Subject: Large plastic printer for our schools and workshops catalogue

Hello,

We sell bench equipment to schools, college labs and small workshops. Customers keep asking for a large filament 3D printer, because they now cut big models apart and glue them. We expect to sell 3,000 a year at about €1,100, so it may cost no more than €600 to build.

It must print 450 x 450 x 470 mm at 120 mm/s, from 1.75 mm filament, soft rubbery grades included. The nozzle must reach 300 °C and the bed 100 °C, the bed within 15 minutes from cold. Prints may weigh 5 kg and outlast a spool. People will put things on the bed, so it must carry 30 kg spread over it. Pupils must get prints off without tools.

At rest it should stand on a bench top 800 mm wide and 750 mm deep, and stay under 1,050 mm high with a spool on. Whatever moves in use, and its cables, may overhang front and back. Without the spool it must weigh less than 25 kg, because it gets carried between rooms.

It runs indoors on 230 V and may draw 800 W. We also sell in 115 V countries. It takes a standard cord with a C13 plug, USB sticks (type A), a USB-C lead and Ethernet. Spools are 200 mm across and 64 mm wide, with a 56 mm bore. Nobody may be able to touch mains with the covers on, and the head must not sink onto the print when the power fails.

Our customers repair things themselves, so ordinary hand tools must do.

Regards,
Product manager, bench equipment

**Design reasoning**

**What the print size asks**

The nozzle has to reach every point of 450 x 450 x 470 mm. I allow 454 mm in both level directions and 485 mm in height. Three loads matter: 30 kg resting on the bed, a 5 kg print moving with it, and a 40 N push from someone leaning on the top of the frame. For printing I assume 1 m/s² of acceleration.

**Move the bed sideways, not upwards**

One layout lowers the bed inside a box frame while the head moves in both level directions. It sweeps no extra room. But its screws must lift bed and load, about 36 kg or 353 N, and two small steppers on 8 mm lead screws give only 115 N. The box also needs some 7.4 m of frame profile.

The other layout slides the bed front to back under a fixed portal, with a light head on a climbing beam. Its base and portal take 4.2 m of profile, and the screws lift only about 2.2 kg. I choose this one for cost. The price is a bed that sweeps about 970 mm. The base is only as long as the rails need, 622 mm, and the bed overhangs it.

**A bed that takes 30 kg**

Plastic wheels under the bed would each stand under some 90 N and could creep flat. So the bed gets two 15 mm ball rails, 260 mm apart, with four carriages of 11.4 kN each. Head and beam are light, so they run on acetal V-wheels directly on the aluminium profiles. That saves rails.

The heated plate is aluminium, 470 x 470 x 4 mm, or 2.4 kg. In steel it would weigh 6.9 kg, and the extra 4.5 kg would push the machine past 25 kg. It stands on eight silicone posts above a 4 mm aluminium carriage. Heated by 80 K, a corner post's hole moves 23e-6 x 80 x 311 = 0.6 mm, so the screws pass radial slots with 2 mm of travel.

The print surface is polycarbonate film on a spring steel sheet, held by a magnet mat. Pupils lift it by two front tabs and flex the print off.

**Heating without mains on a moving cable**

Plate, sheet, mat and magnet store about 3.6 kJ/K. Warming by 80 K takes 290 kJ, or 290,000 / 550 = 527 s at 550 W before losses. A mains mat would need no large supply, but it would put mains and an earth wire in a lead that flexes with every stroke. I use 24 V: 550 / 24 = 23 A, through 4 mm² cores and a 50 A relay. Mains stays inside the closed base, with an enclosed supply.

**Steadying a tall portal**

The uprights are 40 x 20 mm and 670 mm long, and only 20 mm deep in the direction of the push. Even as solid bars, each taking 20 N, they would bend 20 x 670³ / (3 x 70,000 x 26,667) = 1.1 mm, and hollow ones bend more. Two 16 mm tubes brace their tops to the base. Threaded eyes set their length.

**Force on each axis**

- Bed: half of 0.65 N m on a 6.37 mm pulley radius gives 51 N. Bed and print, 11 kg, need 11 N plus rail friction. A short belt drives a cross shaft, which pulls two 10 mm belts. Together they have 3.3 times the width of one 6 mm belt, so they stretch less.
- Beam: half of 0.42 N m, at 8 mm lead and 35 % efficiency, gives 57 N per screw. The beam and head weigh 22 N.
- Head: half of 0.26 N m gives 20 N for 0.8 kg.
- Filament: half of 0.19 N m through 3.5:1 gives about 0.31 N m after losses, or 85 N at the feed wheel.

All are open-loop NEMA 17 steppers, without encoders or brakes, for cost.

**Pushing soft filament**

A feeder on the frame would make the head lighter, but soft filament would buckle in a long tube. The feeder therefore rides on the head. Two toothed wheels grip the filament, and a guide takes it 3.6 mm below the nip. The finned aluminium body is also the heat sink. A titanium heat break, 3 mm across at its neck, limits the heat that climbs. Two screws on ceramic spacers carry the heater block and spare that neck.

**How 3,000 a year shapes the pieces**

- Frame: extruded 6063, sawn, drilled and in places milled. Rail supports, top bar and beam share one 20 x 20 section, and one die serves both side members.
- Brackets and the beam's carriage plates: laser-cut steel, mostly 2.5 mm, bent and powder coated. The many different shapes then need no press tools. They have open flanges and bends of one radius.
- Beam covers, spool arm and knobs: moulded ABS. Tensioners, screw holders, fan shroud and fan cover: glass-filled nylon. These walls are drafted.
- Bearing blocks, gear case and lever: milled 6061. Feed wheels and gears: hobbed and case-hardened steel.
- Bought: motors, rails, belts, pulleys, lead screws, bearings, drag chains, supply, relay, fans, probe, display, stop button and sockets.

**Cables and plugs**

The head's loom climbs one drag chain behind the left upright and crosses in a second. Both clamp it at their ends. The bed's lead hangs in a loop between a gland and a moulded clamp. Two-core leads have plugs that keep 24 V and signals apart. A runout sensor over the head pauses a print that outlasts its spool.

The inlet carries 10 A at 230 V. At 115 V and a power factor of about 0.6 the supply draws 734 / (115 x 0.6) = 11 A, so those machines leave with a 15 A fuse and cord.

**Building and repairing it**

The base frame comes first, then the housing with supply, relay and board hung under its deck. Rails, cross shaft and bed follow. The beam is built aside with its head and lowered over the uprights. The lead screws go down through their nuts, and the top bar closes the portal. Braces, chains, spool holder and screen come next. The bottom cover goes on last and has no wire on it, so removing it opens every terminal in the base. Hex keys and spanners do most of the work.

**Check against the brief**

- Print volume: met, with 454 x 454 x 485 mm of travel.
- 120 mm/s: met on motor force while rail friction stays under 51 - 11 = 40 N; that and print quality to be tested.
- Filament, soft grades included: to be tested.
- Prints of 5 kg that outlast a spool: met on motor force by that same sum; the pause at the spool's end is to be tested.
- Nozzle 300 °C: to be tested. The silicone sock will age there and is a spare part.
- Bed 100 °C in 15 minutes: 8.8 minutes before losses; to be tested. The mat is 420 mm square, so the outer 15 mm of the print area will be cooler; if it stays under 100 °C, the mat must grow.
- 30 kg on the bed: to be tested. The ball carriages carry it, at 11.4 kN each against 353 N, but the rails' bending between the cross bars has to be worked out. The posts stand on 4 mm carriage arms, which will sag, and need thickening if they stay bent. With the loaded bed at one end of its travel, the two feet there carry 20 to 21 kg each, about 7 kg of it from the machine. A load set down hard counts double, as 60 kg. If its middle also lies a quarter of the bed's width and depth toward a corner, one foot takes 0.78 x 60 = 47 kg of it, or 54 kg with the machine's share. The feet are therefore rated 60 kg. The probe maps the empty bed only.
- Prints off without tools: to be tested. The two 40 mm tabs need no tool, but the film must be changed if large prints don't let go.
- Bench: met, 713 mm wide and 657 mm deep at rest without the bed's lead, and 943 mm high with a spool.
- Under 25 kg: to be tested. The design mass is 22.5 kg, but the estimates for frame, bed, beam and head add up to 16.3 + 6.3 + 1.4 + 0.8 = 24.8 kg, so the first machine must be weighed, with the belt clamps named below on it. If it fails, the base must be lightened.
- 800 W: not shown yet, to be measured at 230 V and 115 V. The mat takes 550 W, and the main board 4 A at 24 V, or 96 W for nozzle, motors, fans and electronics. At a usual efficiency of 88 % that makes 646 / 0.88 = 734 W. This is only 8 % under the limit, so the supply needs a guaranteed 646 / 800 = 81 % at both voltages. A 650 W mat would warm the bed in 7.4 minutes, but with the nozzle's 50 W it would draw 700 / 0.88 = 795 W, and motors and fans would come on top.
- 115 V, cord, USB, Ethernet and spool: met, with a 115/230 V selector, a C14 inlet, USB A, USB C and RJ45 sockets, and a spool tube at most 36 mm thick with 105 mm of room.
- Mains out of reach: to be tested. By layout it stays inside the closed base.
- Head stays up without power: to be tested. It relies on screw friction and motor detent. Together they must resist 22 x 8 / (2 x π) = 28 N mm from the beam's weight; if they don't, the screws need a finer lead.
- Hand tools: missed in part. Screws and nuts need only hex keys, spanners and a screwdriver for the terminals, but the sleeves of a new bed or head belt must be crimped. Screwed clamps must replace them. Their grip has to be worked out and tried under pull, because the head's tabs leave only 6 mm of belt to hold. Pressed-in bearings and gears need a press, so pressed groups, among them the cross shaft with its short belt on, are sold as ready-pressed spares, which cost more than single bearings.
- €600: not costed; the parts list must be priced before release. The moving bed, wheels on profiles, open-loop motors and untooled brackets serve it.

Other open points: nothing links the two lead screws, so the beam can go out of level. The firmware must level it with the probe before each print. The moving bed can trap a pupil's hand, and the mains rocker sits too far back to be the only stop. A latching red button on a yellow plate therefore sits on the left side near the front, clear of the bed's sweep. It cuts the main board's 24 V, and with it motors and heaters. The trap itself still needs a guard or a proven force limit. Motor sockets on the main board accept the plugs of the 5 V leads, so these leads need a different plug, and until then a check before first power-up.

The model that follows doesn't yet have the screwed belt clamps or the different plugs for the 5 V leads. It can't go on sale without them.

design.py (build123d, millimetres) builds the pieces and their assembly, and ends with product, the parts list, where each made piece names the folder of its shop programs. Its other words: bodies: what moves as one, the first standing still; joins: how the copies of a body hold; joints: a tree, each at 0 in the pose drawn; stops: copies that meet at the end of a range; couples: gears, screws, belts and cables; followers: pushed along until they touch; springs: their two ends; cables: drawn only; order: each copy with the way it comes from, and how far; show: about six seconds of the product at work; slings: cloth or cord fast to two bodies; carries: the load of its use; yearly: how many are made in a year; spec: the ratings, loads, sizes and flows of such a product; drives: what moves each axis; tools: tool points with their payload. Part 1 of 5:

FILE: design.py
"""Large filament printer, 450 x 450 x 470: a moving bed on two rails, a braced portal and a direct extruder."""

import math
from contextlib import contextmanager
from functools import cache
from typing import NamedTuple

from build123d import *


PX, NX, PY, NY, PZ, NZ = (1, 0, 0), (-1, 0, 0), (0, 1, 0), (0, -1, 0), (0, 0, 1), (0, 0, -1)
SIDES = (-1, 1)
PITCH = {2: 0.4, 3: 0.5, 4: 0.7, 5: 0.8, 6: 1.0, 16: 1.5}  # metric threads
CLEAR = {2: 2.4, 3: 3.4, 4: 4.5, 5: 5.5}  # clearance holes
PLATE_T, THIN_T, SKIN_T, WALL = 2.5, 1.5, 1.0, 2.0  # brackets, idler forks, housing, mouldings
BEND = 2 * PLATE_T  # outer radius of a bracket's bend
PILOT_D, BOSS_DRAFT = 2.2, 0.02  # for thread-forming screws 2.9; on the diameter
LEAD_IN, PIN_SEAT, PIN_SLIP = 0.3, 2.98, 3.02  # chamfer at a fitted bore's mouth; pressed and sliding holes for pins 3 m6
SUNK = {3: 6.72, 4: 8.96}  # countersinks

# Profiles: slot 6 with a 90 degree V
CELL, PORT_D, LIP_T, SLOT_DEPTH, CLOSED_T = 20, 4.2, 1.8, 6.1, 3.1
SLOT = [(4.5, 0), (3.1, 1.4), (3.1, LIP_T), (5.5, LIP_T), (5.5, 3.4), (2.8, SLOT_DEPTH)]  # half width, depth
SEAT_D, SEAT_DEPTH = 9.2, 6.5  # counterbore for M5
GROOVE, BAR_GROOVES = 0.6, (5.5, 6.8, 8.1)  # fine V grooves; on the cross bars' tops, from the middle

# Base
FOOT_D, FOOT_H, FOOT_SEAT, FOOT_X, FOOT_Y = 30, 15, 4.2, 270, 295.5
BASE_W, BASE_D, BASE_H, CROSS_W, MEMBER_T, CAP_T, PLUG_L = 570, 622, 40, 25, 3, 2, 6
BASE_MID, BASE_TOP = FOOT_H + BASE_H / 2, FOOT_H + BASE_H
SIDE_X, SIDE_L, SIDE_PORT = (BASE_W - BASE_H) / 2, BASE_D - 2 * CROSS_W, 6.5
CROSS_Y, CROSS_L, CROSS_ROOF, CROSS_FLOOR = (BASE_D - CROSS_W) / 2, BASE_W - 2 * CAP_T, 5.5, 5
SIDE_WALLS, RIB_Z = {1: (MEMBER_T, 5), -1: (2, 4.5)}, 46  # outer and inner wall, each with the rib that takes screws at this height
INLET_Y, INLET_CUT, INLET_SCREW, CUT_R = -47, (48, 28), 30, 4.2
STOP_Y, STOP_TAG = -225, 30  # the stop button, in a window like the inlet's; from its plate's face to the tips of its tags
DECK_Z, BAY_REAR, LIP_BOTTOM = BASE_TOP + SKIN_T, 56, 9
COVER_SCREW_Y, BOTTOM_W = (-271, -109, 44), 560
COVER_FRONT_X, COVER_EAR_X, COVER_EAR_Z = (-150, 0, 150), (-120, 4, 205), 24  # the bottom cover's screws in the front member and the rear wall
DECK_SCREW_Y = (-165, -15)  # up into the rail supports, which so carry the deck and what hangs from it
VENT_D, VENT_X, GROMMET_X, GROMMET_HOLE, SELECTOR_X, SELECTOR_SCREW, SELECTOR_CUT = 3, (-59, -22), (-200, 119), 16, 55, 34, (52, 18)
GLAND_X, GLAND_HOLE = 165, 16.2  # grips the bed's lead
THROAT = 7  # opens a cable hole to the sheet's edge, so that leads go in from the side with their plugs on
FASCIA_Z, FASCIA_SCREW_X, FASCIA_SCREW_Z = (8, 72), 60, 27
SUPPLY_AT, SUPPLY, SUPPLY_HOLES = (-40, -85), (250, 115, 35), [(x * 60, y * 25) for x in SIDES for y in SIDES]
TERMINAL_PITCH, TERMINALS, SELECTOR_PLUG_X = 11, {-1: (-1, 0, 1), 1: (-1.5, -0.5, 0.5, 1.5)}, 60  # on the supply: mains at its left end, 24 V at its right
RELAY_AT, RELAY_PITCH = (190, -92), 47.6
EARTH_STUDS, FRAME_EARTH_Y = {"inlet": (-195, -31), "supply": (-205, -135), "frame": (-220, -12)}, 15  # one wire on each
BOARD_AT, BOARD, BOARD_T, BOARD_POST = (130, -228), (160, 104), 1.6, 15  # it hangs from the deck with its parts down, its x toward the left
BOARD_Z = BASE_TOP - BOARD_POST - BOARD_T
USB = {"A": (174, 30, (14.5, 7), (12.5, 5.1)), "C": (210, 19, (10, 4.5), (8.4, 2.6))}  # panel sockets, flush with the front: x, screws' pitch, nose, mouth
USB_WINDOW, USB_BODY = (189, 74, 16), (9, 20)  # x, width and height in the front member; the sockets' height and depth
BOARD_HOLES = [(x, y) for x in (-75, 75) for y in (-47, 47)]
SOCKETS = {"supply": (-74, 32), "relay": (-74, 14), "bay fan": (-74, 3), "X motor": (-56, 46), "left motor": (-33, 46), "right motor": (-10, 46), "Y motor": (13, 46), "head": (50, 46.5),
           "X switch": (-74, -10), "runout": (-74, -23), "Y switch": (74, -8), "bed sensor": (74, 2), "network": (74, 15), "screen": (74, 31), "USB A": (40, -46), "USB C": (10, -46)}  # on the main board

# Y axis
RAIL_X, RAIL_L, RAIL_W, RAIL_PITCH, RAIL_HOLES, RAIL_SINK = 130, 620, 15, 60, 10, 5.3
RAIL_Z = DECK_Z + CELL
RAIL_SCREW_Y = [RAIL_PITCH * (k - (RAIL_HOLES - 1) / 2) for k in range(RAIL_HOLES)]
RUNNER_H, RUNNER_PITCH, RUNNER_Y = 28, 26, (-46, 52)  # carriages, from the bed's centre
BAR_Y, BAR_L, BAR_BOLT_X = 297, 2 * RAIL_X - CELL, (-104, 0, 104)
SHAFT_Y, SHAFT_Z, SHAFT_D, SHAFT_L, FLAT_DEPTH = 290, 88, 8, 157, 0.5
BLOCK_X, BLOCK_T, BLOCK_Y, BLOCK_TOP, BLOCK_LIP, BLOCK_SEAT, BLOCK_SCREW_Y = 45, 9, (279, 312), 99, 8, 7.5, 302
BELT_X, IDLER_Y, SHORT_BELT_C, PULLEY_X = 65, -277, 38, -26
PULLEY_TEETH, BELT_PITCH, PULLEY_OD, PULLEY_HUB, BELT_LAND, BELT_TOOTH = 20, 2, 12.22, 7, 0.63, 0.7
BELT_BACK = PULLEY_OD / 2 + BELT_LAND
Y_MOTOR_X, Y_MOTOR_Y, Y_BRACKET_X, Y_MOTOR_SLIDE = -17, 255, (-29, -40), 2.4  # the motor slides to tension the short belt
Y_MOTOR_Z = SHAFT_Z - math.sqrt(SHORT_BELT_C**2 - (SHAFT_Y - Y_MOTOR_Y) ** 2)
FORK_W, FORK_H, FORK_REACH = 20, 14, 19
TENSIONER_Y, TENSIONER_H, TENSIONER_WALL, TENSIONER_EAR, TENSIONER_SLOT = (-308, -266), 24, 2, 17.5, 10
KNOB_D, KNOB_H = 21, 12
Y_SWITCH_X, Y_SWITCH_Y, SWITCH_PITCH, SWITCH_T, SWITCH_REACH, SWITCH_STROKE, SWITCH_POST = 89.5, 295, 9.5, 6.4, 7.5, 1, 10
SWITCH_FOOT_T, SWITCH_FOOT_SCREW = 3, (5.5, 6.5)

# Bed
BED, BED_Y, BED_T, CARRIAGE_T, BED_GAP, MAGNET_T, SHEET_T, FILM_T = 470, -25, 4, 4, 8, 1, 0.5, 0.25
CARRIAGE_Z = RAIL_Z + RUNNER_H
BED_Z = CARRIAGE_Z + CARRIAGE_T + BED_GAP
SHEET_Z = BED_Z + BED_T + MAGNET_T
PRINT_Z = SHEET_Z + SHEET_T + FILM_T
SHEET_TAB_W, SHEET_TAB_L = 40, 15  # at both front corners, beyond the plate
BED_POSTS = [(sx * r, sy * r) for r in (100, 220) for sx in SIDES for sy in SIDES]
POST_D, POST_FREE, POST_SLIDE = 16, 9, 2  # silicone, squeezed to the gap; the screws slide in radial slots as the hot plate grows, 0.6 at a corner
BED_PINS, HEATER, HEATER_T, FOAM_T = [(x, BED / 2 - 4) for x in (-150, 150)], 420, 1.5, 4
ANCHOR_L, ANCHOR_T, ANCHOR_X, ANCHOR_SCREW_X, BELT_SLIT = 30, 2, (-14, 8), (-9, 3), 1.6  # holds a bed belt's ends
BED_SLEEVE, HEAD_SLEEVE = (12, 3.5, 8), (8, 4, 6)  # crimped on the belts' ends: width, thickness, length
RELIEF_X, RELIEF_W, RELIEF_L, RELIEF_SCREW, BED_LEAD_D, BED_CORE_D = 184, 38, 30, 11, 9, 4
RELIEF_FIX = [(x, -7) for x in (-RELIEF_SCREW, RELIEF_SCREW)]

# Portal
UPRIGHT_Y, UPRIGHT_L = 67, 670
TOP_Z = BASE_TOP + UPRIGHT_L + CELL / 2
SCREW_Y, SCREW_D, SCREW_L, SCREW_LEAD = 101, 7.9, 620, 8  # Tr8 x 8, rolled
Z_MOTOR_L, Z_BRACKET_Z = 40, (108, 117)
COUPLING_D, COUPLING_L, COUPLING_Z = 20, 25, 107
HOLDER_H, HOLDER_T, HOLDER_RECESS = 14.5, 3.5, 1
BRACE_X, BRACE_TOP_Y, BRACE_FOOT, BRACE_D, BRACE_T, BRACE_END = 294, 0, (-169, RIB_Z), 16, 1.2, (29, 22)  # the last: from each eye to the tube
BRACE_L = round(math.hypot(BRACE_TOP_Y - BRACE_FOOT[0], TOP_Z - BRACE_FOOT[1])) - sum(BRACE_END)
BRACE_PLATE_T, BRACE_SCREW_Z, BRACE_TAIL_Z, EYE_W = 3, 712, 699, 6
Z_CHAIN, Z_CHAIN_Y, Z_CHAIN_TOP, CHAIN_PITCH, CHAIN_FOOT_Y = (28, 14), (123, 197), 801, 18, (216, 240)
SPOOL_Y, SPOOL_Z, ARM_X, ARM_W, ARM_WEB, TUBE_D, TUBE_L = 150, 856, -73, 31, 3, 29, 122
ARM_BOLTS, SPOOL_BASE_X, SENSOR_TILT, SENSOR_Y = [(65, 758), (81, 758)], (-46, -24), 28, 25
SPOOL_D, SPOOL_W, SPOOL_BORE, SPOOL_X = 200, 64, 56, -50
SCREEN, SCREEN_AT, SCREEN_TILT, SCREEN_BACK = (76, 132, 18), (328, -246, 54), 26, 6
SCREEN_SCREWS, SCREEN_PORT_D, SCREEN_PORT_Y = [(x, y) for x in (-28, 28) for y in (-58, 58)], 16, 44
SCREEN_FIX, SCREEN_LEAD, SCREEN_HOLE = [(-230, RIB_Z), (-205, RIB_Z)], (-186, 35), 16  # on the side member; the lead's plug passes the bush

# Beam
BEAM_Z, BEAM_Y, BEAM_L, BEAM_SCREW_U = 631, 41, 572, (-13, 11)
BEAM_PIN_U = -1  # a dowel sets each carriage on the beam
FRONT_Y, SPACER_L, WHEEL_W, WHEEL_D, WHEEL_OFF, ECCENTRIC = BEAM_Y + CELL / 2, 8, 11, 24, 20, 0.6
REAR_Y = FRONT_Y + PLATE_T + 2 * SPACER_L + WHEEL_W
Z_WHEELS = [(30, 36.5), (30, -36.5), (-30, 0)]  # outward from the upright's middle, up from the beam's
M5_WASHER_T = 1  # one lies under the nut of each wheel on an eccentric
FIXED_WHEELS = {-1: 2, 1: 0}  # the left carriage is the datum; all wheels of the right one are on eccentrics, and take up the portal's span
SHELF_V, NUT_CIRCLE, NUT_BODY, NUT_PLAY = 40, 16, 10.2, 0.6  # top of the rear plates' flange; the lead nut is set in line within its play
X_MOTOR_U, X_IDLER_U, COVER_U, COVER_DEPTH, COVER_END = 59, 35, 5, 31, 66
KNOB_U, KNOB_TAB_W = COVER_END + 0.5, 16  # the knob bears on a tab of the idler plate, clear of the cover
COVER_BOSSES = {-1: [(25, 14), (25, -14)], 1: [(26, 11.5), (26, -11.5)]}
X_CHAIN, X_CHAIN_Y, X_CHAIN_LOOP, X_CHAIN_START = (18, 10), (122, 182), 125, -232

# Head, measured from the nozzle's tip
NOZZLE = (-16, -6, 585)
HEAD_HALF, HEAD_GAP, ARM_SPAN = 43, 10, (-16, 16)
BEAM_V = BEAM_Z - NOZZLE[2]
X_WHEELS = [(-27, BEAM_V + WHEEL_OFF), (27, BEAM_V + WHEEL_OFF), (-20, BEAM_V - WHEEL_OFF), (20, BEAM_V - WHEEL_OFF)]
BODY_X, BODY_HALF, BODY_Z, CASE_X, CASE_FLOOR, CHAMBER_X = (-10.5, 9), 21, (21, 77), 20, 16, -6
FIN_H, FIN_T, FINS = 5.5, 1.6, 14
GEAR_M, PINION_TEETH, GEAR_TEETH, GEAR_W, FEED_M, FEED_TEETH, FEED_D, BACKLASH = 0.4, 18, 63, 4, 0.5, 17, 7.2, 0.06
FEED_LAND_D, FEED_GROOVE_R, FEED_GRIP = 8.2, 1, 0.75  # the groove's floor is FEED_D across, and stands FEED_GRIP from the filament's axis
FEED_Y, FEED_Z, FEED_GEAR_X, GEAR_X = FEED_D / 2 + FEED_GRIP, 62, (3, 6), 10.5
FEED_IDLER_Y = FEED_Y - FEED_M * FEED_TEETH  # without filament
E_MOTOR_Z = FEED_Z - math.sqrt((GEAR_M * (PINION_TEETH + GEAR_TEETH) / 2) ** 2 - FEED_Y**2)
PIVOT, LEVER_X, LEVER_STOP, LEVER_OPEN, SPRING_AT, SPRING_Y = (-9, 48), (-5.6, 8.6), -4, 6, (5, 72.3), (-21.3, -10)
BODY_MOUNT = [(x, z) for x in (-4, 4) for z in (24.5, 66)]  # a key reaches them over and under the beam
CASE_SCREW, SHROUD_SCREWS = (17, 73.5), [(-5, 25), (5, 25)]
CASE_DOWELS = [(-8, 33), (16, 50)]  # hold the feed shaft's two bearings in line
BRACKET_SUNK, BRACKET_DOWEL, BRACKET_SCREW = [(14.5, z) for z in (70, 36, 25)]  # fix the fan bracket, and so the probe, on the gear case
TAB_Z, TAB_SLOT, FINGER_W = (23, 35), (1.8, 7), 4.8  # the head plate's tabs for the belt's ends
FAN_Z, FAN_PITCH, BLOWER_AT, BLOWER_PITCH, PROBE_AT, PROBE_PITCH, PROBE_Z = 60, 24, (8, 54), 35, (43, -42), 18, 45
BREAK_D, BREAK_SEAT, BREAK_SCREW_Z = 4.5, 8.6, 25  # the heat break's bore in the extruder's body, its depth and set screw
TIES, TIE_SINK = [(3.2, s * 6.5) for s in SIDES], 2.5  # two screws on ceramic spacers carry the heater block and spare the neck
HOT_Z, HOT_X, HOT_W, CARTRIDGE_X, THERMISTOR_X = (5.5, 17.5), (-9, 14), 20, 8.5, -6
HEAD_BOARD, HEAD_BOARD_Y, HEAD_BOARD_HOLES = (34, 54), 65, [(2, s * 22.5) for s in SIDES]
HEAD_SOCKETS = {"loom": (0, 0), "motor": (12, -17), "heater": (12, -4), "blower": (12, 6), "probe": (12, 18), "fan": (-12, -17), "thermistor": (-12, -7)}
MOTOR_S, MOTOR_PITCH, MOTOR_PILOT = 42, 31, 22  # NEMA 17
MOTOR_HOLES = [(sx * MOTOR_PITCH / 2, sy * MOTOR_PITCH / 2) for sx in SIDES for sy in SIDES]

# Travel
TRAVEL = 227  # of nozzle and bed, to each side
X_RANGE = (-TRAVEL - NOZZLE[0], TRAVEL - NOZZLE[0])
Y_RANGE = (NOZZLE[1] - TRAVEL - BED_Y, NOZZLE[1] + TRAVEL - BED_Y)
Z_RANGE = (PRINT_Z - NOZZLE[2], BRACE_TAIL_Z - BEAM_Z - Z_WHEELS[0][1] - math.sqrt((WHEEL_D / 2) ** 2 - (WHEEL_OFF - CELL / 2 - BRACE_PLATE_T) ** 2))
ANCHOR_Y = TENSIONER_Y[1] + ANCHOR_L / 2 - (NOZZLE[1] - TRAVEL)  # the anchors end the bed's travel at the tensioners
STRIKER_Y = Y_SWITCH_Y - SWITCH_REACH - 3.5 - (NOZZLE[1] + TRAVEL)
SHELF_Z = BEAM_Z + SHELF_V


# ---------------------------------------------------------------- features

class Bore(NamedTuple):
    """A drilled hole: its thread's length if it is tapped; flat: a counterbore; ream: a fit; sink: a countersink's diameter."""

    at: tuple
    along: tuple
    d: float
    depth: float
    thread: float = 0
    flat: bool = False
    ream: bool = False
    sink: float = 0


class Pocket(NamedTuple):
    """A milled pocket below `at`, l along `way`; it is round if its corner radius is half its size, and may then have a sink."""

    at: tuple
    up: tuple
    way: tuple
    l: float
    w: float
    r: float
    depth: float
    sink: float = 0


class Flange(NamedTuple):
    """A leg bent off the sheet to the left of the line a to b. Its sketch has x along that line and y = 0 at the bend's end."""

    a: tuple
    b: tuple
    angle: float
    sketch: Sketch


def facing(at, up, way=None):
    """A place whose z points along `up` and whose x along `way`."""
    return Plane(origin=at, z_dir=up, x_dir=way or (PY if abs(up[0]) > 0.9 else PX)).location


def block(x0, x1, y0, y1, z0, z1, mode=Mode.ADD):
    with Locations(((x0 + x1) / 2, (y0 + y1) / 2, (z0 + z1) / 2)):
        Box(abs(x1 - x0), abs(y1 - y0), abs(z1 - z0), mode=mode)


def rod(d, z0, z1, at=((0, 0),), top=None, mode=Mode.ADD):
    """Upright rounds; with `top`, cones from d at z0 to that diameter at z1."""
    with Locations(*[(x, y, (z0 + z1) / 2) for x, y in at]):
        Cone(d / 2, top / 2, z1 - z0, mode=mode) if top else Cylinder(d / 2, z1 - z0, mode=mode)


def outline(points, r=0.0, holes=()):
    """A polygon with corners of radius r, less round holes (d, x, y)."""
    turn = sum(a[0] * b[1] - a[1] * b[0] for a, b in zip(points, [*points[1:], points[0]]))
    with BuildSketch() as shape:
        Polygon(*(points if turn > 0 else points[::-1]), align=None)
        if r:
            fillet(shape.vertices(), r)
        for size in {d for d, _, _ in holes}:
            with Locations(*[(x, y) for d, x, y in holes if d == size]):
                Circle(size / 2, mode=Mode.SUBTRACT)
    return shape.sketch


def rectangle(x0, x1, y0, y1):
    return [(x0, y0), (x1, y0), (x1, y1), (x0, y1)]


def octagon(w, h, corner):
    return both_sides([(w / 2 - corner, -h / 2), (w / 2, corner - h / 2), (w / 2, h / 2 - corner), (w / 2 - corner, h / 2)])


def both_sides(half):
    return [*half, *[(-x, y) for x, y in half[::-1]]]


def handed(side, items):
    """Points (u, v) or holes (d, u, v), with u turned outward on that side."""
    return [(*item[:-2], side * item[-2], item[-1]) for item in items]


def leg(u0, u1, length, holes=(), corner=2.0):
    return outline([(u0, 0), (u1, 0), (u1, length - corner), (u1 - corner, length), (u0 + corner, length), (u0, length - corner)], holes=holes)


def turned(profile, mode=Mode.ADD):
    """A round body from its half section (radius, z)."""
    revolve(Plane.XZ * outline(profile), Axis.Z, mode=mode)


@cache
def drill_shape(d, depth, thread, flat, sink):
    core = (d - PITCH[d] if thread else d) / 2
    point = 0 if flat else core / math.tan(math.radians(59))
    mouth = [(sink / 2, 0), (d / 2, (sink - d) / 2)] if sink else [(d / 2, 0)]
    step = [(d / 2, thread), (core, thread)] if thread else []
    return Solid.revolve(Face(Wire.make_polygon([(r, 0, z) for r, z in [(0, 0), *mouth, *step, (core, depth), (0, depth + point)]])), 360, Axis.Z)


def drill(bores):
    add([facing(b.at, b.along) * drill_shape(b.d, b.depth, b.thread, b.flat, b.sink) for b in bores], mode=Mode.SUBTRACT)


def mill(pockets):
    for p in pockets:
        with BuildSketch() as shape:
            Circle(p.r) if p.l == p.w == 2 * p.r else RectangleRounded(p.l, p.w, p.r)
        extrude(facing(p.at, p.up, p.way) * shape.sketch, amount=-p.depth, mode=Mode.SUBTRACT)
        if p.sink:
            drill([Bore(p.at, back(p.up), p.l, p.depth, flat=True, sink=p.sink)])


def back(way):
    return tuple(-v for v in way)


def seat(at, along, d, depth, flat=False):
    """A reamed bore with its lead-in."""
    return Bore(at, along, d, depth, flat=flat, ream=True, sink=d + 2 * LEAD_IN)


def tapped(points, size, t):
    """Threads through a sheet that lies on z = 0."""
    return [Bore((x, y, t), NZ, size, t + 3.5 * PITCH[size] + 0.5, t + 2 * PITCH[size]) for x, y in points]


def flange_plane(flange):
    way = (Vector(flange.b) - Vector(flange.a)).normalized()
    return Plane(origin=Vector(flange.a) - way * Vector(flange.a).dot(way), x_dir=way, z_dir=PZ)


def fold(t, base, flanges=()):
    """Sheet of thickness t: the base on z = 0, and its flanges on bends of inner radius t."""
    extrude(base, amount=t, dir=PZ)
    for f in flanges:
        plane = flange_plane(f)
        axis = Axis(plane.origin + Vector(0, 0, 2 * t if f.angle > 0 else -t), plane.x_dir * math.copysign(1, f.angle))
        edge = Face(Wire.make_polygon([(*f.a, 0), (*f.b, 0), (*f.b, t), (*f.a, t)]))
        revolve(edge, axis, abs(f.angle))
        add(extrude(plane * f.sketch, amount=t, dir=PZ, mode=Mode.PRIVATE).rotate(axis, abs(f.angle)))


def hull(rim, depth, facets=(), draft=1.0, wall=0.0):
    """A drafted body on a convex rim at z = 0, cut by facets (point, normal). With a wall: the room inside it, open below."""
    turn = math.copysign(1, sum(a[0] * b[1] - a[1] * b[0] for a, b in zip(rim, [*rim[1:], rim[0]])))
    ways = [(a, (Vector(b) - Vector(a)).normalized() * turn) for a, b in zip(rim, [*rim[1:], rim[0]])]
    sides = [((*a, 0), (w.Y, -w.X, math.tan(math.radians(draft)))) for a, w in ways]
    xs, ys = zip(*rim)
    with BuildPart(mode=Mode.PRIVATE) as body:
        block(min(xs) - 5, max(xs) + 5, min(ys) - 5, max(ys) + 5, -1 if wall else 0, depth - wall)
        for point, normal in [*sides, *facets]:
            normal = Vector(normal).normalized()
            split(bisect_by=Plane(origin=Vector(point) - normal * wall, z_dir=normal), keep=Keep.BOTTOM)
    return body.part


def shell(form, wall=WALL):
    add(hull(**form))
    add(hull(**form, wall=wall), mode=Mode.SUBTRACT)


def bosses(form, points, hole, depth, d=5.6):
    """Screw bosses from a shell's roof down to its rim, with cored holes that narrow with draft."""
    with BuildPart(mode=Mode.PRIVATE) as posts:
        rod(d, 0, form["depth"], points, top=d + BOSS_DRAFT * form["depth"])
        add(hull(**form, wall=0.5), mode=Mode.INTERSECT)
    add(posts.part)
    mouth = hole + BOSS_DRAFT * (depth if depth == form["depth"] else 8)
    rod(mouth, 0, depth, points, top=mouth - BOSS_DRAFT * depth, mode=Mode.SUBTRACT)


def notch(plane, x0, x1, height, length):
    """A drafted opening from a shell's rim, through the wall that `plane` stands in."""
    lean = 0.03 * height
    extrude(plane * outline([(x0 - lean, -0.5), (x1 + lean, -0.5), (x1, height), (x0, height)]), amount=length / 2, both=True, mode=Mode.SUBTRACT)


@cache
def gear_outline(module, teeth):
    """Involute teeth of 20 degrees, the first one on +x."""
    pitch = module * teeth / 2
    base, root, tip = pitch * math.cos(math.radians(20)), pitch - 1.25 * module, pitch + module
    roll = lambda r: math.tan(a := math.acos(min(base / r, 1))) - a
    half = lambda r: (math.pi * module / 2 - BACKLASH) / (2 * pitch) + roll(pitch) - roll(r)
    spot = lambda r, a: (r * math.cos(a), r * math.sin(a))
    low, edges = max(base, root), []
    for a in [2 * math.pi * k / teeth for k in range(teeth)]:
        for s in SIDES:
            edges.append(Edge.make_three_point_arc(*[spot(r, a + s * half(r)) for r in (low, (low + tip) / 2, tip)]))
            if low > root:
                edges.append(Edge.make_line(spot(root, a + s * half(low)), spot(low, a + s * half(low))))
        edges.append(Edge.make_line(spot(tip, a - half(tip)), spot(tip, a + half(tip))))
        edges.append(Edge.make_line(spot(root, a + half(low)), spot(root, a + 2 * math.pi / teeth - half(low))))
    face = Face(Wire.combine(edges)[0])
    return face if face.normal_at().Z > 0 else -face


# ---------------------------------------------------------------- profiles

def section(w, h, slots=(), voids=(), ports=(), grooves=()):
    """An extruded section. slots: (x, y, angle) of each mouth, which at angle 0 opens upward."""
    with BuildSketch() as shape:
        RectangleRounded(w, h, 1)
        for x, y, angle in slots:
            add(Pos(x, y) * Rot(0, 0, angle) * outline(both_sides([(u, -v) for u, v in SLOT])), mode=Mode.SUBTRACT)
        for void in voids:
            add(outline(void, 0.5), mode=Mode.SUBTRACT)
        for port in ports:
            with Locations(port):
                Circle(PORT_D / 2, mode=Mode.SUBTRACT)
        for groove in grooves:
            with Locations(groove):
                Rectangle(GROOVE, GROOVE, rotation=45, mode=Mode.SUBTRACT)
    return shape.sketch


def closed_face(x, side):
    return [(x + u, side * (CELL / 2 - v)) for u, v in both_sides([(5.5, CLOSED_T), (2.5, SLOT_DEPTH)])]


@cache
def bar_section(closed, grooves=()):
    """20 x 20 with three slots; its closed face is turned by `closed` from the top."""
    half = CELL / 2
    return Rot(0, 0, closed) * section(CELL, CELL, [(half, 0, -90), (-half, 0, 90), (0, -half, 180)], [closed_face(0, 1)], [(0, 0)], [(s * x, half) for s in SIDES for x in grooves])


def upright_section():
    middle = both_sides([(3.4, -5.5), (6.1, -2.8), (6.1, 2.8), (3.4, 5.5)])
    return section(2 * CELL, CELL, [(CELL, 0, -90), (-CELL, 0, 90)], [middle] + [closed_face(x * CELL / 2, s) for x in SIDES for s in SIDES], [(x * CELL / 2, 0) for x in SIDES])


@cache
def side_section(side):
    """Across y: the sketch's x is up. One die serves both sides, turned end for end."""
    half, inner, rib_foot = BASE_H / 2, BASE_H / 2 - MEMBER_T, RIB_Z - BASE_MID - 4.5
    web = both_sides([(inner, 7.3), (15.5, 7.3), (12, 4)])
    voids = [[(u, side * s * v) for u, v in [*web, (-inner, half - wall), (rib_foot - 2, half - wall), (rib_foot, half - rib), (inner, half - rib)]] for s, (wall, rib) in SIDE_WALLS.items()]
    return section(BASE_H, BASE_H, [(half, 0, -90), (-half, 0, 90)], voids, [(s * SIDE_PORT, 0) for s in SIDES])


CROSS_VOID = rectangle(MEMBER_T - CROSS_W / 2, CROSS_W / 2 - MEMBER_T, CROSS_FLOOR - BASE_H / 2, BASE_H / 2 - CROSS_ROOF)


@cache
def cross_section():
    return section(CROSS_W, BASE_H, voids=[CROSS_VOID], grooves=[(s * CROSS_W / 2, z) for s in SIDES for z in (5, 7, 9)])


SECTION_PLANE = {"X": Plane.YZ, "Y": Plane.ZX, "Z": Plane.XY}


def profile(shape, axis, length):
    extrude(SECTION_PLANE[axis] * shape, amount=length / 2, both=True)


def port_threads(axis, length, places, thread=16):
    """M5 in the screw ports of both ends."""
    plane = SECTION_PLANE[axis]
    return [Bore(tuple(plane.from_local_coords((x, y, s * length / 2))), tuple(plane.z_dir * -s), 5, thread + 3, thread) for s in SIDES for x, y in places]


def side_member_cuts(side):
    out, inward = side * BASE_H / 2, (-side, 0, 0)
    bores = [Bore((u * CELL / 2, UPRIGHT_Y, BASE_H / 2), NZ, CLEAR[5], BASE_H + 1) for u in SIDES]
    bores += [Bore((out, BRACE_FOOT[0], BRACE_FOOT[1] - BASE_MID), inward, 5, 12, 9.5)]
    windows = (INLET_Y, STOP_Y) if side < 0 else (INLET_Y,)
    bores += [Bore((out, y + s * INLET_SCREW, 0), inward, 3, 7, 5) for y in windows for s in SIDES]
    if side > 0:
        bores += [Bore((out, y, z - BASE_MID), inward, 4, 9, 7) for y, z in SCREEN_FIX]
        bores += [Bore((out, SCREEN_LEAD[0], SCREEN_LEAD[1] - BASE_MID), inward, SCREEN_HOLE, BASE_H + 1)]
    else:
        bores += [Bore((-out, FRAME_EARTH_Y, RIB_Z - BASE_MID), NX, 4, 8.5, 6.5)]
    return bores, [Pocket((out, y, 0), (side, 0, 0), PY, *INLET_CUT, CUT_R, BASE_H + 0.5) for y in windows]


SIDE_PORTS = port_threads("Y", SIDE_L, [(s * SIDE_PORT, 0) for s in SIDES])


def side_member(side):
    with BuildPart() as member:
        profile(side_section(side), "Y", SIDE_L)
        bores, windows = side_member_cuts(side)
        drill(bores + SIDE_PORTS)
        mill(windows)
    return member.part


def make_left_member():
    return side_member(-1)


def make_right_member():
    return side_member(1)


def cross_member_cuts(end):
    """end: -1 at the front, 1 at the rear."""
    out, inward, spots = end * CROSS_W / 2, (0, -end, 0), [(x * SIDE_X, z * SIDE_PORT) for x in SIDES for z in SIDES]
    bores = [Bore((x, out, z), inward, d, depth) for x, z in spots for d, depth in ((9.5, 6), (CLEAR[5], CROSS_W + 1))]
    bores += [Bore((x, end * (BAR_Y - CROSS_Y), BASE_H / 2), NZ, 5, 11, 8) for x in BAR_BOLT_X]
    bores += [Bore((s * FOOT_X, end * (FOOT_Y - CROSS_Y), -BASE_H / 2), PZ, 5, 10, 7.5) for s in SIDES]
    if end > 0:
        return bores, []
    bores += [Bore((x, 0, -BASE_H / 2), PZ, 4, 9, 7) for x in COVER_FRONT_X]
    bores += [Bore((s * FASCIA_SCREW_X, -out, FASCIA_SCREW_Z - BASE_MID), NY, d, depth) for s in SIDES for d, depth in ((8, 6), (CLEAR[3], CROSS_W + 1))]
    return bores, [Pocket((USB_WINDOW[0], out, 0), NY, PX, *USB_WINDOW[1:], CUT_R, CROSS_W + 0.5)]


def cross_member(end):
    with BuildPart() as member:
        profile(cross_section(), "X", CROSS_L)
        bores, windows = cross_member_cuts(end)
        drill(bores)
        mill(windows)
    return member.part


def make_front_member():
    return cross_member(-1)


def make_rear_member():
    return cross_member(1)


def seated(at, along):
    """A counterbored hole for M5 through a 20 mm profile."""
    return [Bore(at, along, SEAT_D, SEAT_DEPTH, flat=True), Bore(at, along, CLEAR[5], CELL + 1)]


SUPPORT_HOLES = [b for s in SIDES for b in seated((CELL / 2, s * BAR_Y, 0), NX)]


def make_rail_support():
    with BuildPart() as support:
        profile(bar_section(0), "Y", RAIL_L)
        drill(SUPPORT_HOLES)
    return support.part


BAR_PORTS = port_threads("X", BAR_L, [(0, 0)], 10)
BAR_SEATS = [b for x in BAR_BOLT_X for b in seated((x, 0, CELL / 2), NZ)]
FRONT_BAR_HOLES = BAR_SEATS + [Bore((s * BELT_X + e * TENSIONER_EAR, 0, CELL / 2), NZ, 3, 6.5, 4.5) for s in SIDES for e in SIDES]
REAR_BAR_HOLES = BAR_SEATS + [Bore((s * (BLOCK_X + BLOCK_T / 2), BLOCK_SCREW_Y - BAR_Y, CELL / 2), NZ, 3, 9, 7) for s in SIDES]
REAR_BAR_HOLES += [Bore((Y_SWITCH_X + s * SWITCH_PITCH / 2, Y_SWITCH_Y - BAR_Y, CELL / 2), NZ, 2, 5.4, 4.2) for s in SIDES]
REAR_BAR_HOLES += [Bore((Y_SWITCH_X + SWITCH_FOOT_SCREW[0], Y_SWITCH_Y + SWITCH_FOOT_SCREW[1] - BAR_Y, CELL / 2), NZ, 3, 6.5, 4.5)]


def cross_bar(holes):
    with BuildPart() as bar:
        profile(bar_section(0, BAR_GROOVES), "X", BAR_L)
        drill(holes + BAR_PORTS)
    return bar.part


def make_front_bar():
    return cross_bar(FRONT_BAR_HOLES)


def make_rear_bar():
    return cross_bar(REAR_BAR_HOLES)


UPRIGHT_MID = BASE_TOP + UPRIGHT_L / 2
UPRIGHT_HOLES = port_threads("Z", UPRIGHT_L, [(s * CELL / 2, 0) for s in SIDES], 18) + [Bore((0, CELL / 2, z - UPRIGHT_MID), NY, 4, 9, 7) for z in Z_BRACKET_Z]
LEAD_NOTCH = 6  # the runout sensor's lead climbs inside the profile, and leaves it under the top bar
UPRIGHT_NOTCH = Pocket((0, CELL / 2, UPRIGHT_L / 2), PY, PZ, 2 * LEAD_NOTCH, LEAD_NOTCH, 2.6, 5.5)


def make_upright():
    with BuildPart() as upright:
        profile(upright_section(), "Z", UPRIGHT_L)
        drill(UPRIGHT_HOLES)
        mill([UPRIGHT_NOTCH])
    return upright.part


TOP_BAR_SEATS = [b for s in SIDES for u in SIDES for b in seated((s * SIDE_X + u * CELL / 2, 0, CELL / 2), NZ)]
TOP_BAR_PORTS = port_threads("X", BASE_W, [(0, 0)], 11)


def make_top_bar():
    with BuildPart() as bar:
        profile(bar_section(90), "X", BASE_W)
        drill(TOP_BAR_SEATS + TOP_BAR_PORTS)
    return bar.part


X_SWITCH_X = -(TRAVEL + HEAD_HALF + SWITCH_REACH)
BEAM_HOLES = [Bore((s * (SIDE_X + Z_WHEELS[2][0]), CELL / 2, 0), NY, 10.5, 3.4, flat=True) for s in SIDES]  # room for the inner wheels' bolt heads
BEAM_HOLES += [seat((s * (SIDE_X + BEAM_PIN_U), CELL / 2 - SLOT_DEPTH, 0), NY, PIN_SEAT, 8.8) for s in SIDES]  # through the core: the dowel stops on the front wall
BEAM_HOLES += [Bore((X_SWITCH_X, -CELL / 2, s * SWITCH_PITCH / 2), PY, 2, 5.6, 4.4) for s in SIDES]


def make_beam():
    with BuildPart() as beam:
        profile(bar_section(90), "X", BEAM_L)
        drill(BEAM_HOLES)
    return beam.part


PLUG_HEAD, PLUG_SHANK, PLUG_SEAT = 2, 14, 14
BRACE_SEATS = [Bore((0, 0, s * (BRACE_L / 2 - PLUG_HEAD)), (0, 0, -s), PLUG_SEAT, PLUG_SHANK + 2, ream=True) for s in SIDES]


def make_brace():
    with BuildPart() as tube:
        half = BRACE_L / 2 - PLUG_HEAD
        rod(BRACE_D, -half, half)
        rod(BRACE_D - 2 * BRACE_T, -half, half, mode=Mode.SUBTRACT)
        drill(BRACE_SEATS)
    return tube.part


BRACE_PLUG_R = PLUG_SEAT / 2 + 0.025
BRACE_PLUG = [(BRACE_PLUG_R - 0.6, -PLUG_SHANK), (BRACE_PLUG_R, 1.5 - PLUG_SHANK), (BRACE_PLUG_R, 0), (BRACE_D / 2, 0), (BRACE_D / 2, PLUG_HEAD - 0.5), (BRACE_D / 2 - 0.5, PLUG_HEAD)]


def make_brace_plug():
    with BuildPart() as plug:
        turned([(0, -PLUG_SHANK), *BRACE_PLUG, (0, PLUG_HEAD)])
        rod(6, -PLUG_SHANK, PLUG_HEAD, mode=Mode.SUBTRACT)
    return plug.part


# ---------------------------------------------------------------- base

BARB = 0.3  # by which the soft caps' rings stand over the bores that hold them


def make_corner_cap():
    with BuildPart() as cap:
        extrude(outline(rectangle(-CROSS_W / 2, CROSS_W / 2, -BASE_H / 2, BASE_H / 2), 1), amount=-CAP_T)
        (x0, y0), _, (x1, y1), _ = CROSS_VOID
        ring = lambda over, r, z: Pos(0, 0, z) * outline(rectangle(x0 - over, x1 + over, y0 - over, y1 + over), r)
        extrude(ring(-0.05, 1.5, 0), amount=PLUG_L, taper=0.6)
        extrude(ring(BARB, 2, PLUG_L / 2), amount=2, taper=15)
        extrude(ring(-1.6, 1, PLUG_L), amount=-PLUG_L, taper=1, mode=Mode.SUBTRACT)
    return cap.part


def make_rail_cap():
    with BuildPart() as cap:
        extrude(outline(rectangle(-CELL / 2, CELL / 2, -CELL / 2, CELL / 2), 1), amount=-CAP_T)
        rod(PORT_D - 0.1, 0, PLUG_L, top=PORT_D - 0.25)
        for z in (1.5, 4):
            rod(PORT_D + 2 * BARB, z, z + 1.5, top=PORT_D - 0.4)
        rod(1.8, 0, PLUG_L, top=2, mode=Mode.SUBTRACT)
    return cap.part


def ring_of_vents(x, y):
    return [(x + 4.5 * ring * math.cos(k * math.pi / 3 / ring), y + 4.5 * ring * math.sin(k * math.pi / 3 / ring)) for ring in (1, 2, 3) for k in range(6 * ring)] + [(x, y)]


HOUSING_Y = (-BASE_D / 2 + SKIN_T, BAY_REAR - 2 * SKIN_T)  # where its two bends begin
WALL_HALF, WALL_DROP = BASE_W / 2 - BASE_H - 1, BASE_TOP - SKIN_T  # rear wall; height at which both bends end
BAY_FAN_SCREWS = [(VENT_X[0] + s * FAN_PITCH / 2, BASE_MID + s * FAN_PITCH / 2) for s in SIDES]


def on_board(x, y):
    return BOARD_AT[0] - x, BOARD_AT[1] + y


BOARD_POSTS = [on_board(*p) for p in BOARD_HOLES]
SUPPLY_SCREWS = [(SUPPLY_AT[0] + x, SUPPLY_AT[1] + y) for x, y in SUPPLY_HOLES]
RELAY_STUDS = [(RELAY_AT[0], RELAY_AT[1] + s * RELAY_PITCH / 2) for s in SIDES]
DECK_SCREWS = [(s * RAIL_X, y) for s in SIDES for y in DECK_SCREW_Y]
SIDE_SCREWS = [(s * SIDE_X, y) for s in SIDES for y in COVER_SCREW_Y]
DECK_HOLES = [(CLEAR[4], *p) for p in SIDE_SCREWS + DECK_SCREWS + SUPPLY_SCREWS] + [(CLEAR[5], x, -BAR_Y) for x in BAR_BOLT_X]
DECK_HOLES += [(4.2, *p) for p in BOARD_POSTS] + [(4, *p) for p in (*RELAY_STUDS, *EARTH_STUDS.values())]  # for clinched standoffs and studs
USB_SCREW_X = [x + s * pitch / 2 for x, pitch, *_ in USB.values() for s in SIDES]
LIP_HOLES = [(CLEAR[3], s * FASCIA_SCREW_X, FASCIA_SCREW_Z) for s in SIDES] + [(CLEAR[3], x, BASE_MID) for x in USB_SCREW_X]  # d, x, z
WALL_HOLES = [(VENT_D, *p) for x in VENT_X for p in ring_of_vents(x, BASE_MID) if math.dist(p, BAY_FAN_SCREWS[0]) > 4.4 < math.dist(p, BAY_FAN_SCREWS[1])]
WALL_HOLES += [(GROMMET_HOLE, x, BASE_MID) for x in GROMMET_X] + [(GLAND_HOLE, GLAND_X, BASE_MID)] + [(CLEAR[4], x, COVER_EAR_Z) for x in COVER_EAR_X]
WALL_HOLES += [(CLEAR[3], *p) for p in BAY_FAN_SCREWS] + [(CLEAR[3], SELECTOR_X + s * SELECTOR_SCREW, BASE_MID) for s in SIDES]


def housing_blank():
    half = BASE_W / 2
    with BuildSketch() as lip:
        add(outline(rectangle(-half, half, 0, WALL_DROP - LIP_BOTTOM), holes=[(d, -x, WALL_DROP - z) for d, x, z in LIP_HOLES]))
        for x, _, (w, h), _ in USB.values():
            with Locations((-x, WALL_DROP - BASE_MID)):
                RectangleRounded(w + 0.5, h + 0.5, 1, mode=Mode.SUBTRACT)
    with BuildSketch() as wall:
        add(outline(rectangle(-WALL_HALF, WALL_HALF, 0, WALL_DROP - FOOT_H - 0.5), holes=[(d, x, WALL_DROP - z) for d, x, z in WALL_HOLES]))
        with Locations((SELECTOR_X, WALL_DROP - BASE_MID)):
            RectangleRounded(*SELECTOR_CUT, 1, mode=Mode.SUBTRACT)
        with Locations(*[(x, WALL_DROP - FOOT_H) for x in GROMMET_X]):
            Rectangle(THROAT, BASE_H, mode=Mode.SUBTRACT)
    front, rear = HOUSING_Y
    return SKIN_T, outline(rectangle(-half, half, front, rear), holes=DECK_HOLES), [Flange((half, front), (-half, front), -90, lip.sketch), Flange((-WALL_HALF, rear), (WALL_HALF, rear), -90, wall.sketch)]


def make_housing():
    with BuildPart() as housing:
        fold(*housing_blank())
    return housing.part

BOTTOM_Y = (-CROSS_Y - 7, BAY_REAR - 3 * SKIN_T)  # its front edge, and where its bend begins
COVER_SCREWS = SIDE_SCREWS + [(x, -CROSS_Y) for x in COVER_FRONT_X]
BOTTOM_SLOT, BOTTOM_PITCH = (30, 3), (40, 8)
BOTTOM_VENTS = [(BOARD_AT, (3, 9)), (SUPPLY_AT, (4, 11))]  # under board and supply: middle, count


def bottom_cover_blank():
    """A plain lid, screwed down on all four sides; its rear edge is bent up inside the housing's wall."""
    (front, rear), foot, half, ear = BOTTOM_Y, FOOT_D / 2 + 1, WALL_HALF - 4, COVER_EAR_Z - FOOT_H - SKIN_T
    with BuildSketch() as shape:
        add(outline(both_sides([(FOOT_X - foot - 4, front), (FOOT_X - foot - 4, -SIDE_L / 2), (FOOT_X - foot + 4, foot - FOOT_Y), (BOTTOM_W / 2, foot - FOOT_Y), (BOTTOM_W / 2, rear)]), holes=[(CLEAR[4], *p) for p in COVER_SCREWS]))
        for middle, count in BOTTOM_VENTS:
            with Locations(middle), GridLocations(*BOTTOM_PITCH, *count):
                SlotOverall(*BOTTOM_SLOT, mode=Mode.SUBTRACT)
    with BuildSketch() as rim:
        add(outline(rectangle(-half, half, 0, 3.8)))
        for x in COVER_EAR_X:
            add(leg(x - 7, x + 7, ear + 7, [(5.4, x, ear)]))
    return SKIN_T, shape.sketch, [Flange((-half, rear), (half, rear), 90, rim.sketch)]


def make_bottom_cover():
    with BuildPart() as cover:
        fold(*bottom_cover_blank())
    return cover.part


def stop_plate_blank():
    """It closes the front window in the left member, and carries the stop button."""
    return PLATE_T, outline(octagon(2 * INLET_SCREW + 10, 32, 4), holes=[(GLAND_HOLE, 0, 0)] + [(CLEAR[3], s * INLET_SCREW, 0) for s in SIDES]), []


def make_stop_plate():
    with BuildPart() as plate:
        fold(*stop_plate_blank())
    return plate.part


FASCIA = dict(rim=both_sides([(151, FASCIA_Z[0]), (134, FASCIA_Z[1])]), depth=34, facets=[((0, FASCIA_Z[1], 12), (0, 21, 64))] + [((s * 101, FASCIA_Z[1], 12), (s * 0.28, 0.25, 1)) for s in SIDES])
FASCIA_RIBS = (-105, -25, 25, 105)


def make_fascia():
    with BuildPart() as fascia:
        shell(FASCIA, 2.5)
        with BuildPart(mode=Mode.PRIVATE) as ribs:
            for x in FASCIA_RIBS:
                extrude(Plane.XZ * outline([(x - 0.5, 3), (x + 0.5, 3), (x + 0.85, 34), (x - 0.85, 34)]), amount=-80)
            add(hull(**FASCIA, wall=0.5), mode=Mode.INTERSECT)
        add(ribs.part)
        bosses(FASCIA, [(s * FASCIA_SCREW_X, FASCIA_SCREW_Z) for s in SIDES], PILOT_D, 19)
    return fascia.part


def board_outline():
    return rectangle(-BOARD[0] / 2, BOARD[0] / 2, -BOARD[1] / 2, BOARD[1] / 2)


BOARD_R, BOARD_HOLE = 1.5, 3.2


def make_main_board():
    with BuildPart() as board:
        extrude(outline(board_outline(), BOARD_R, [(BOARD_HOLE, *p) for p in BOARD_HOLES]), amount=BOARD_T)
    return board.part


def head_board_outline():
    return rectangle(-HEAD_BOARD[0] / 2, HEAD_BOARD[0] / 2, -HEAD_BOARD[1] / 2, HEAD_BOARD[1] / 2)


def make_head_board():
    with BuildPart() as board:
        extrude(outline(head_board_outline(), BOARD_R, [(BOARD_HOLE, *p) for p in HEAD_BOARD_HOLES]), amount=BOARD_T)
    return board.part


SCREEN_RIM = octagon(*SCREEN[:2], 5)
SCREEN_DEPTH = SCREEN[2] - SCREEN_BACK
SCREEN_FRONT = dict(rim=SCREEN_RIM, depth=SCREEN_DEPTH, draft=2, facets=[((x * (SCREEN[0] / 2 - 3), y * (SCREEN[1] / 2 - 3), SCREEN_DEPTH), (x, y, 1)) for x, y in ((1, 0), (-1, 0), (0, 1), (0, -1))])
SCREEN_REAR = dict(rim=SCREEN_RIM, depth=SCREEN_BACK, facets=[((x * (SCREEN[0] / 2 - 1.6), y * (SCREEN[1] / 2 - 1.6), SCREEN_BACK), (x, y, 0.33)) for x, y in ((1, 0), (-1, 0), (0, 1), (0, -1))])
DISPLAY, DISPLAY_VIEW = (66, 106, 4), (56, 97)  # 4.3 inch


def make_screen_front():
    with BuildPart() as front:
        shell(SCREEN_FRONT)
        bosses(SCREEN_FRONT, SCREEN_SCREWS, PILOT_D, 9.5)
        extrude(Plane.XY.offset(SCREEN_DEPTH - WALL) * outline(rectangle(-DISPLAY_VIEW[0] / 2, DISPLAY_VIEW[0] / 2, -DISPLAY_VIEW[1] / 2, DISPLAY_VIEW[1] / 2), 1), amount=WALL, mode=Mode.SUBTRACT)
    return front.part


def make_screen_back():
    with BuildPart() as back:
        shell(SCREEN_REAR)
        bosses(SCREEN_REAR, SCREEN_SCREWS, 3.2, SCREEN_BACK)
        rod(SCREEN_PORT_D + 2, SCREEN_BACK - WALL, SCREEN_BACK, [(0, SCREEN_PORT_Y)], mode=Mode.SUBTRACT)
    return back.part


SCREEN_PLANE = Plane(facing(SCREEN_AT, (0, -math.sin(math.radians(SCREEN_TILT)), math.cos(math.radians(SCREEN_TILT))), PX))


def screen_bracket_blank():
    """Its base lies on the side member, x along the member and y up; the shelf under the screen is bent outward."""
    edge = [SCREEN_PLANE.from_local_coords((0, y, -BEND)) for y in (-40, 50)]
    a, b = [(p.Y, p.Z) for p in edge]
    base = outline([a, (a[0] + 3, 20), (-196, 20), (-196, 48), b], holes=[(CLEAR[4], *p) for p in SCREEN_FIX])
    middle = Vector(SCREEN_AT[1:]).dot(Vector(b[0] - a[0], b[1] - a[1]).normalized())
    centre = SCREEN_AT[0] - BASE_W / 2 - BEND
    shelf = [(-40, 0), (50, 0), (50, 3), (63, 3), (63, centre + 33), (-63, centre + 33), (-63, 3), (-40, 3)]
    holes = [(CLEAR[3], middle + y, centre + x) for x, y in SCREEN_SCREWS] + [(SCREEN_PORT_D, middle + SCREEN_PORT_Y, centre)]
    return PLATE_T, base, [Flange(a, b, 90, outline([(middle + u, v) for u, v in shelf], holes=holes))]


def make_screen_bracket():
    with BuildPart() as bracket:
        fold(*screen_bracket_blank())
    return bracket.part


# ---------------------------------------------------------------- Y drive and bed

def bearing_block_outline():
    """About the shaft: x toward the rear, y up. The lip bears on the bar's back and takes the belts' pull."""
    front, rear, seat, top, hook = BLOCK_Y[0] - SHAFT_Y, BLOCK_Y[1] - SHAFT_Y, RAIL_Z - SHAFT_Z, BLOCK_TOP - SHAFT_Z, BAR_Y + CELL / 2 - SHAFT_Y
    with BuildSketch() as shape:
        Polygon((front, seat), (hook - 3.4, seat), (hook - 3.4, seat + 1.7), (hook, seat + 1.7), (hook, seat - BLOCK_LIP), (rear, seat - BLOCK_LIP), (rear, top), (front, top), align=None)
        fillet(shape.vertices().filter_by(lambda v: abs(v.Y - seat - 1.7) < 0.01), 1.6)  # relief over the bar's edge
        fillet(shape.vertices().filter_by(lambda v: v.X in (front, rear)), 1)
    return shape.sketch


BLOCK_POCKETS = [Pocket((0, 0, BLOCK_T), PZ, PX, d, d, d / 2, depth, sink) for d, depth, sink in ((15.99, BLOCK_SEAT, 17), (13, BLOCK_T + 0.5, 0))]  # bearing 688
BLOCK_HOLES = [Bore((BLOCK_SCREW_Y - SHAFT_Y, BLOCK_TOP - SHAFT_Z, BLOCK_T / 2), NY, d, depth, flat=flat) for d, depth, flat in ((6, 3.5, True), (CLEAR[3], BLOCK_TOP - RAIL_Z + 1, False))]


@cache
def make_right_block():
    with BuildPart() as bearing_block:
        extrude(bearing_block_outline(), amount=BLOCK_T)
        mill(BLOCK_POCKETS)
        drill(BLOCK_HOLES)
    return bearing_block.part


def make_left_block():
    with BuildPart() as bearing_block:
        add(make_right_block().mirror(Plane.YZ))
    return bearing_block.part


SHAFT_PROFILE = [(SHAFT_D / 2 - 0.5, -SHAFT_L / 2), (SHAFT_D / 2, 0.5 - SHAFT_L / 2), (SHAFT_D / 2, SHAFT_L / 2 - 0.5), (SHAFT_D / 2 - 0.5, SHAFT_L / 2)]
SHAFT_FLATS = [Pocket((SHAFT_D / 2, 0, z), PX, PY, 20, 6, 2.6, FLAT_DEPTH) for z in (PULLEY_HUB / 2 - SHAFT_L / 2, PULLEY_X - PULLEY_HUB / 2, SHAFT_L / 2 - PULLEY_HUB / 2)]


def make_cross_shaft():
    with BuildPart() as shaft:
        turned([(0, -SHAFT_L / 2), *SHAFT_PROFILE, (0, SHAFT_L / 2)])
        mill(SHAFT_FLATS)
    return shaft.part


def motor_face(x=0.0, y=0.0):
    return [(MOTOR_PILOT + 0.3, x, y)] + [(CLEAR[3], x + u, y + v) for u, v in MOTOR_HOLES]


def y_bracket_blank():
    """About the motor's axis: x toward the front, y up, z toward the pulley."""
    half, root, slot = MOTOR_S / 2, Y_MOTOR_Y - (BAR_Y - CELL / 2) + BEND, DECK_Z + CELL / 2 - Y_MOTOR_Z
    base = outline([(root, slot - 9), (-half, slot - 9), (-half, 3 - half), (3 - half, -half), (half - 3, -half), (half, 3 - half), (half, half - 3), (half - 3, half), (3 - half, half), (-half, half - 3), (-half, slot + 9), (root, slot + 9)])
    with BuildSketch() as shape:
        add(base)
        for d, x, y in motor_face():
            with Locations((x, y)):
                SlotCenterToCenter(Y_MOTOR_SLIDE, d, mode=Mode.SUBTRACT)
    holes = [(CLEAR[4], slot, Y_MOTOR_X - x - BEND) for x in Y_BRACKET_X]
    return PLATE_T, shape.sketch, [Flange((root, slot - 9), (root, slot + 9), 90, leg(slot - 9, slot + 9, 24, holes))]


def make_y_bracket():
    with BuildPart() as bracket:
        fold(*y_bracket_blank())
    return bracket.part


def fork_blank():
    half, axle = FORK_W / 2 - 2 * THIN_T, FORK_REACH - THIN_T
    prong = leg(-FORK_H / 2, FORK_H / 2, axle + 6, [(4.2, 0, axle)], 3)
    return THIN_T, outline(rectangle(-half, half, -FORK_H / 2, FORK_H / 2), holes=[(4, 0, 0)]), [Flange((s * half, s * FORK_H / 2), (s * half, -s * FORK_H / 2), 90, prong) for s in SIDES]


def make_idler_fork():
    with BuildPart() as fork:
        fold(*fork_blank())
    return fork.part


AXLE_H, TENSIONER_DRAFT = SHAFT_Z - RAIL_Z, 0.6
TENSIONER_HALF = FORK_W / 2 + TENSIONER_WALL + (AXLE_H + FORK_H / 2 - 2) * math.tan(math.radians(TENSIONER_DRAFT))
TENSIONER = dict(rim=rectangle(-TENSIONER_HALF, TENSIONER_HALF, TENSIONER_Y[0] - IDLER_Y, TENSIONER_Y[1] - IDLER_Y + 0.2), depth=TENSIONER_H, draft=TENSIONER_DRAFT,
                 facets=[((s * (TENSIONER_HALF - 1.7), 0, TENSIONER_H), (s, 0, 1)) for s in SIDES])
TENSIONER_SCREWS = [(s * TENSIONER_EAR, -BAR_Y - IDLER_Y) for s in SIDES]


def tensioner_ears():
    y = TENSIONER_SCREWS[0][1]
    return extrude(outline(rectangle(-TENSIONER_EAR - 4.5, TENSIONER_EAR + 4.5, y - 6, y + 6), 3), amount=3, mode=Mode.PRIVATE)


def tensioner_slot():
    with BuildSketch(Plane.YZ) as slot:
        with Locations((-2, AXLE_H)):
            SlotCenterToCenter(TENSIONER_SLOT, 4.2)
    return slot.sketch


def make_tensioner():
    with BuildPart() as housing:
        add(hull(**TENSIONER))
        add(tensioner_ears())
        add(hull(**TENSIONER, wall=TENSIONER_WALL), mode=Mode.SUBTRACT)
        notch(Plane.XZ.offset(IDLER_Y - TENSIONER_Y[1]), -7, 7, AXLE_H + 7.5, 8)  # the belt's way
        notch(Plane.XZ.offset(IDLER_Y - TENSIONER_Y[0]), -2.2, 2.2, AXLE_H + 2.3, 8)  # the stud's
        extrude(tensioner_slot(), amount=TENSIONER_HALF, both=True, mode=Mode.SUBTRACT)
        rod(CLEAR[3], 0, 3, TENSIONER_SCREWS, mode=Mode.SUBTRACT)
    return housing.part


KNOB = [(KNOB_D / 2, 0), (KNOB_D / 2 - 0.4, KNOB_H - 1), (KNOB_D / 2 - 1.4, KNOB_H), (0, KNOB_H)]


def make_knob():
    with BuildPart() as knob:
        roof = KNOB_H - WALL
        turned([(0, roof), (2.4, roof), (2.5, 6), (2.5, 0), (4.6, 0), (4.8, roof), (KNOB_D / 2 - 2.4, roof), (KNOB_D / 2 - 2, 0), *KNOB])  # the bore takes a knurled M4 insert
    return knob.part


BELT_TOP = SHAFT_Z + BELT_BACK


def belt_anchor_blank():
    """x outward, z down. Each leg has a slit, into which one end of the belt slides from the side; its crimped sleeve catches behind the leg."""
    (inner, outer), half, slit = ANCHOR_X, ANCHOR_L / 2 - 2 * ANCHOR_T, CARRIAGE_Z - BELT_TOP - 2 * ANCHOR_T
    end = slit + BELT_SLIT + 5
    prongs = [(inner, 0), (outer, 0), (outer, slit), (-5.5, slit), (-5.5, slit + BELT_SLIT), (outer, slit + BELT_SLIT), (outer, end), (inner, end)]
    base = outline(rectangle(inner, outer, -half, half), holes=[(CLEAR[3], x, 0) for x in ANCHOR_SCREW_X])
    return ANCHOR_T, base, [Flange(*[(x, s * half) for x in ANCHOR_X[::s]], 90, outline(handed(s, prongs))) for s in SIDES]


def make_belt_anchor():
    with BuildPart() as anchor:
        fold(*belt_anchor_blank())
    return anchor.part


SWITCH_BLOCK_L = 18
SWITCH_BLOCK_HOLES = [Bore((s * SWITCH_PITCH / 2, 0, SWITCH_POST), NZ, CLEAR[2], SWITCH_POST + 1) for s in SIDES] + [Bore((*SWITCH_FOOT_SCREW, SWITCH_FOOT_T), NZ, CLEAR[3], SWITCH_FOOT_T + 1)]


def switch_block_section():
    """A post, with a foot behind it."""
    front, rear, toe = -6, 3, SWITCH_FOOT_SCREW[1] + 3.5
    return outline([(front, 0), (toe, 0), (toe, SWITCH_FOOT_T), (rear, SWITCH_FOOT_T), (rear, SWITCH_POST), (front, SWITCH_POST)])


def make_switch_block():
    with BuildPart() as pedestal:
        profile(switch_block_section(), "X", SWITCH_BLOCK_L)
        drill(SWITCH_BLOCK_HOLES)
    return pedestal.part


RUNNER_SCREWS = [(s * RAIL_X + u * RUNNER_PITCH / 2, y + v * RUNNER_PITCH / 2) for s in SIDES for y in RUNNER_Y for u in SIDES for v in SIDES]
ANCHOR_SCREWS = [(s * (BELT_X + x), ANCHOR_Y) for s in SIDES for x in ANCHOR_SCREW_X]
CARRIAGE_THREADS = tapped([(Y_SWITCH_X, STRIKER_Y)], 4, CARRIAGE_T) + tapped(ANCHOR_SCREWS, 3, CARRIAGE_T)


def carriage_blank():
    """A cross whose arms reach the bed's corners."""
    quarter = [(158, 0), (158, 110), (232, 212), (232, 232), (212, 232), (80, 118)]
    half = [(x, -y) for x, y in quarter[:0:-1]] + quarter[1:]
    with BuildSketch() as shape:
        add(outline(both_sides(half), 8, [(CLEAR[4], *p) for p in RUNNER_SCREWS]))
        RectangleRounded(100, 170, 20, mode=Mode.SUBTRACT)
        for x, y in BED_POSTS:
            with Locations((x, y)):
                SlotCenterToCenter(POST_SLIDE, 4.2, rotation=math.degrees(math.atan2(y, x)), mode=Mode.SUBTRACT)
    return CARRIAGE_T, shape.sketch, []
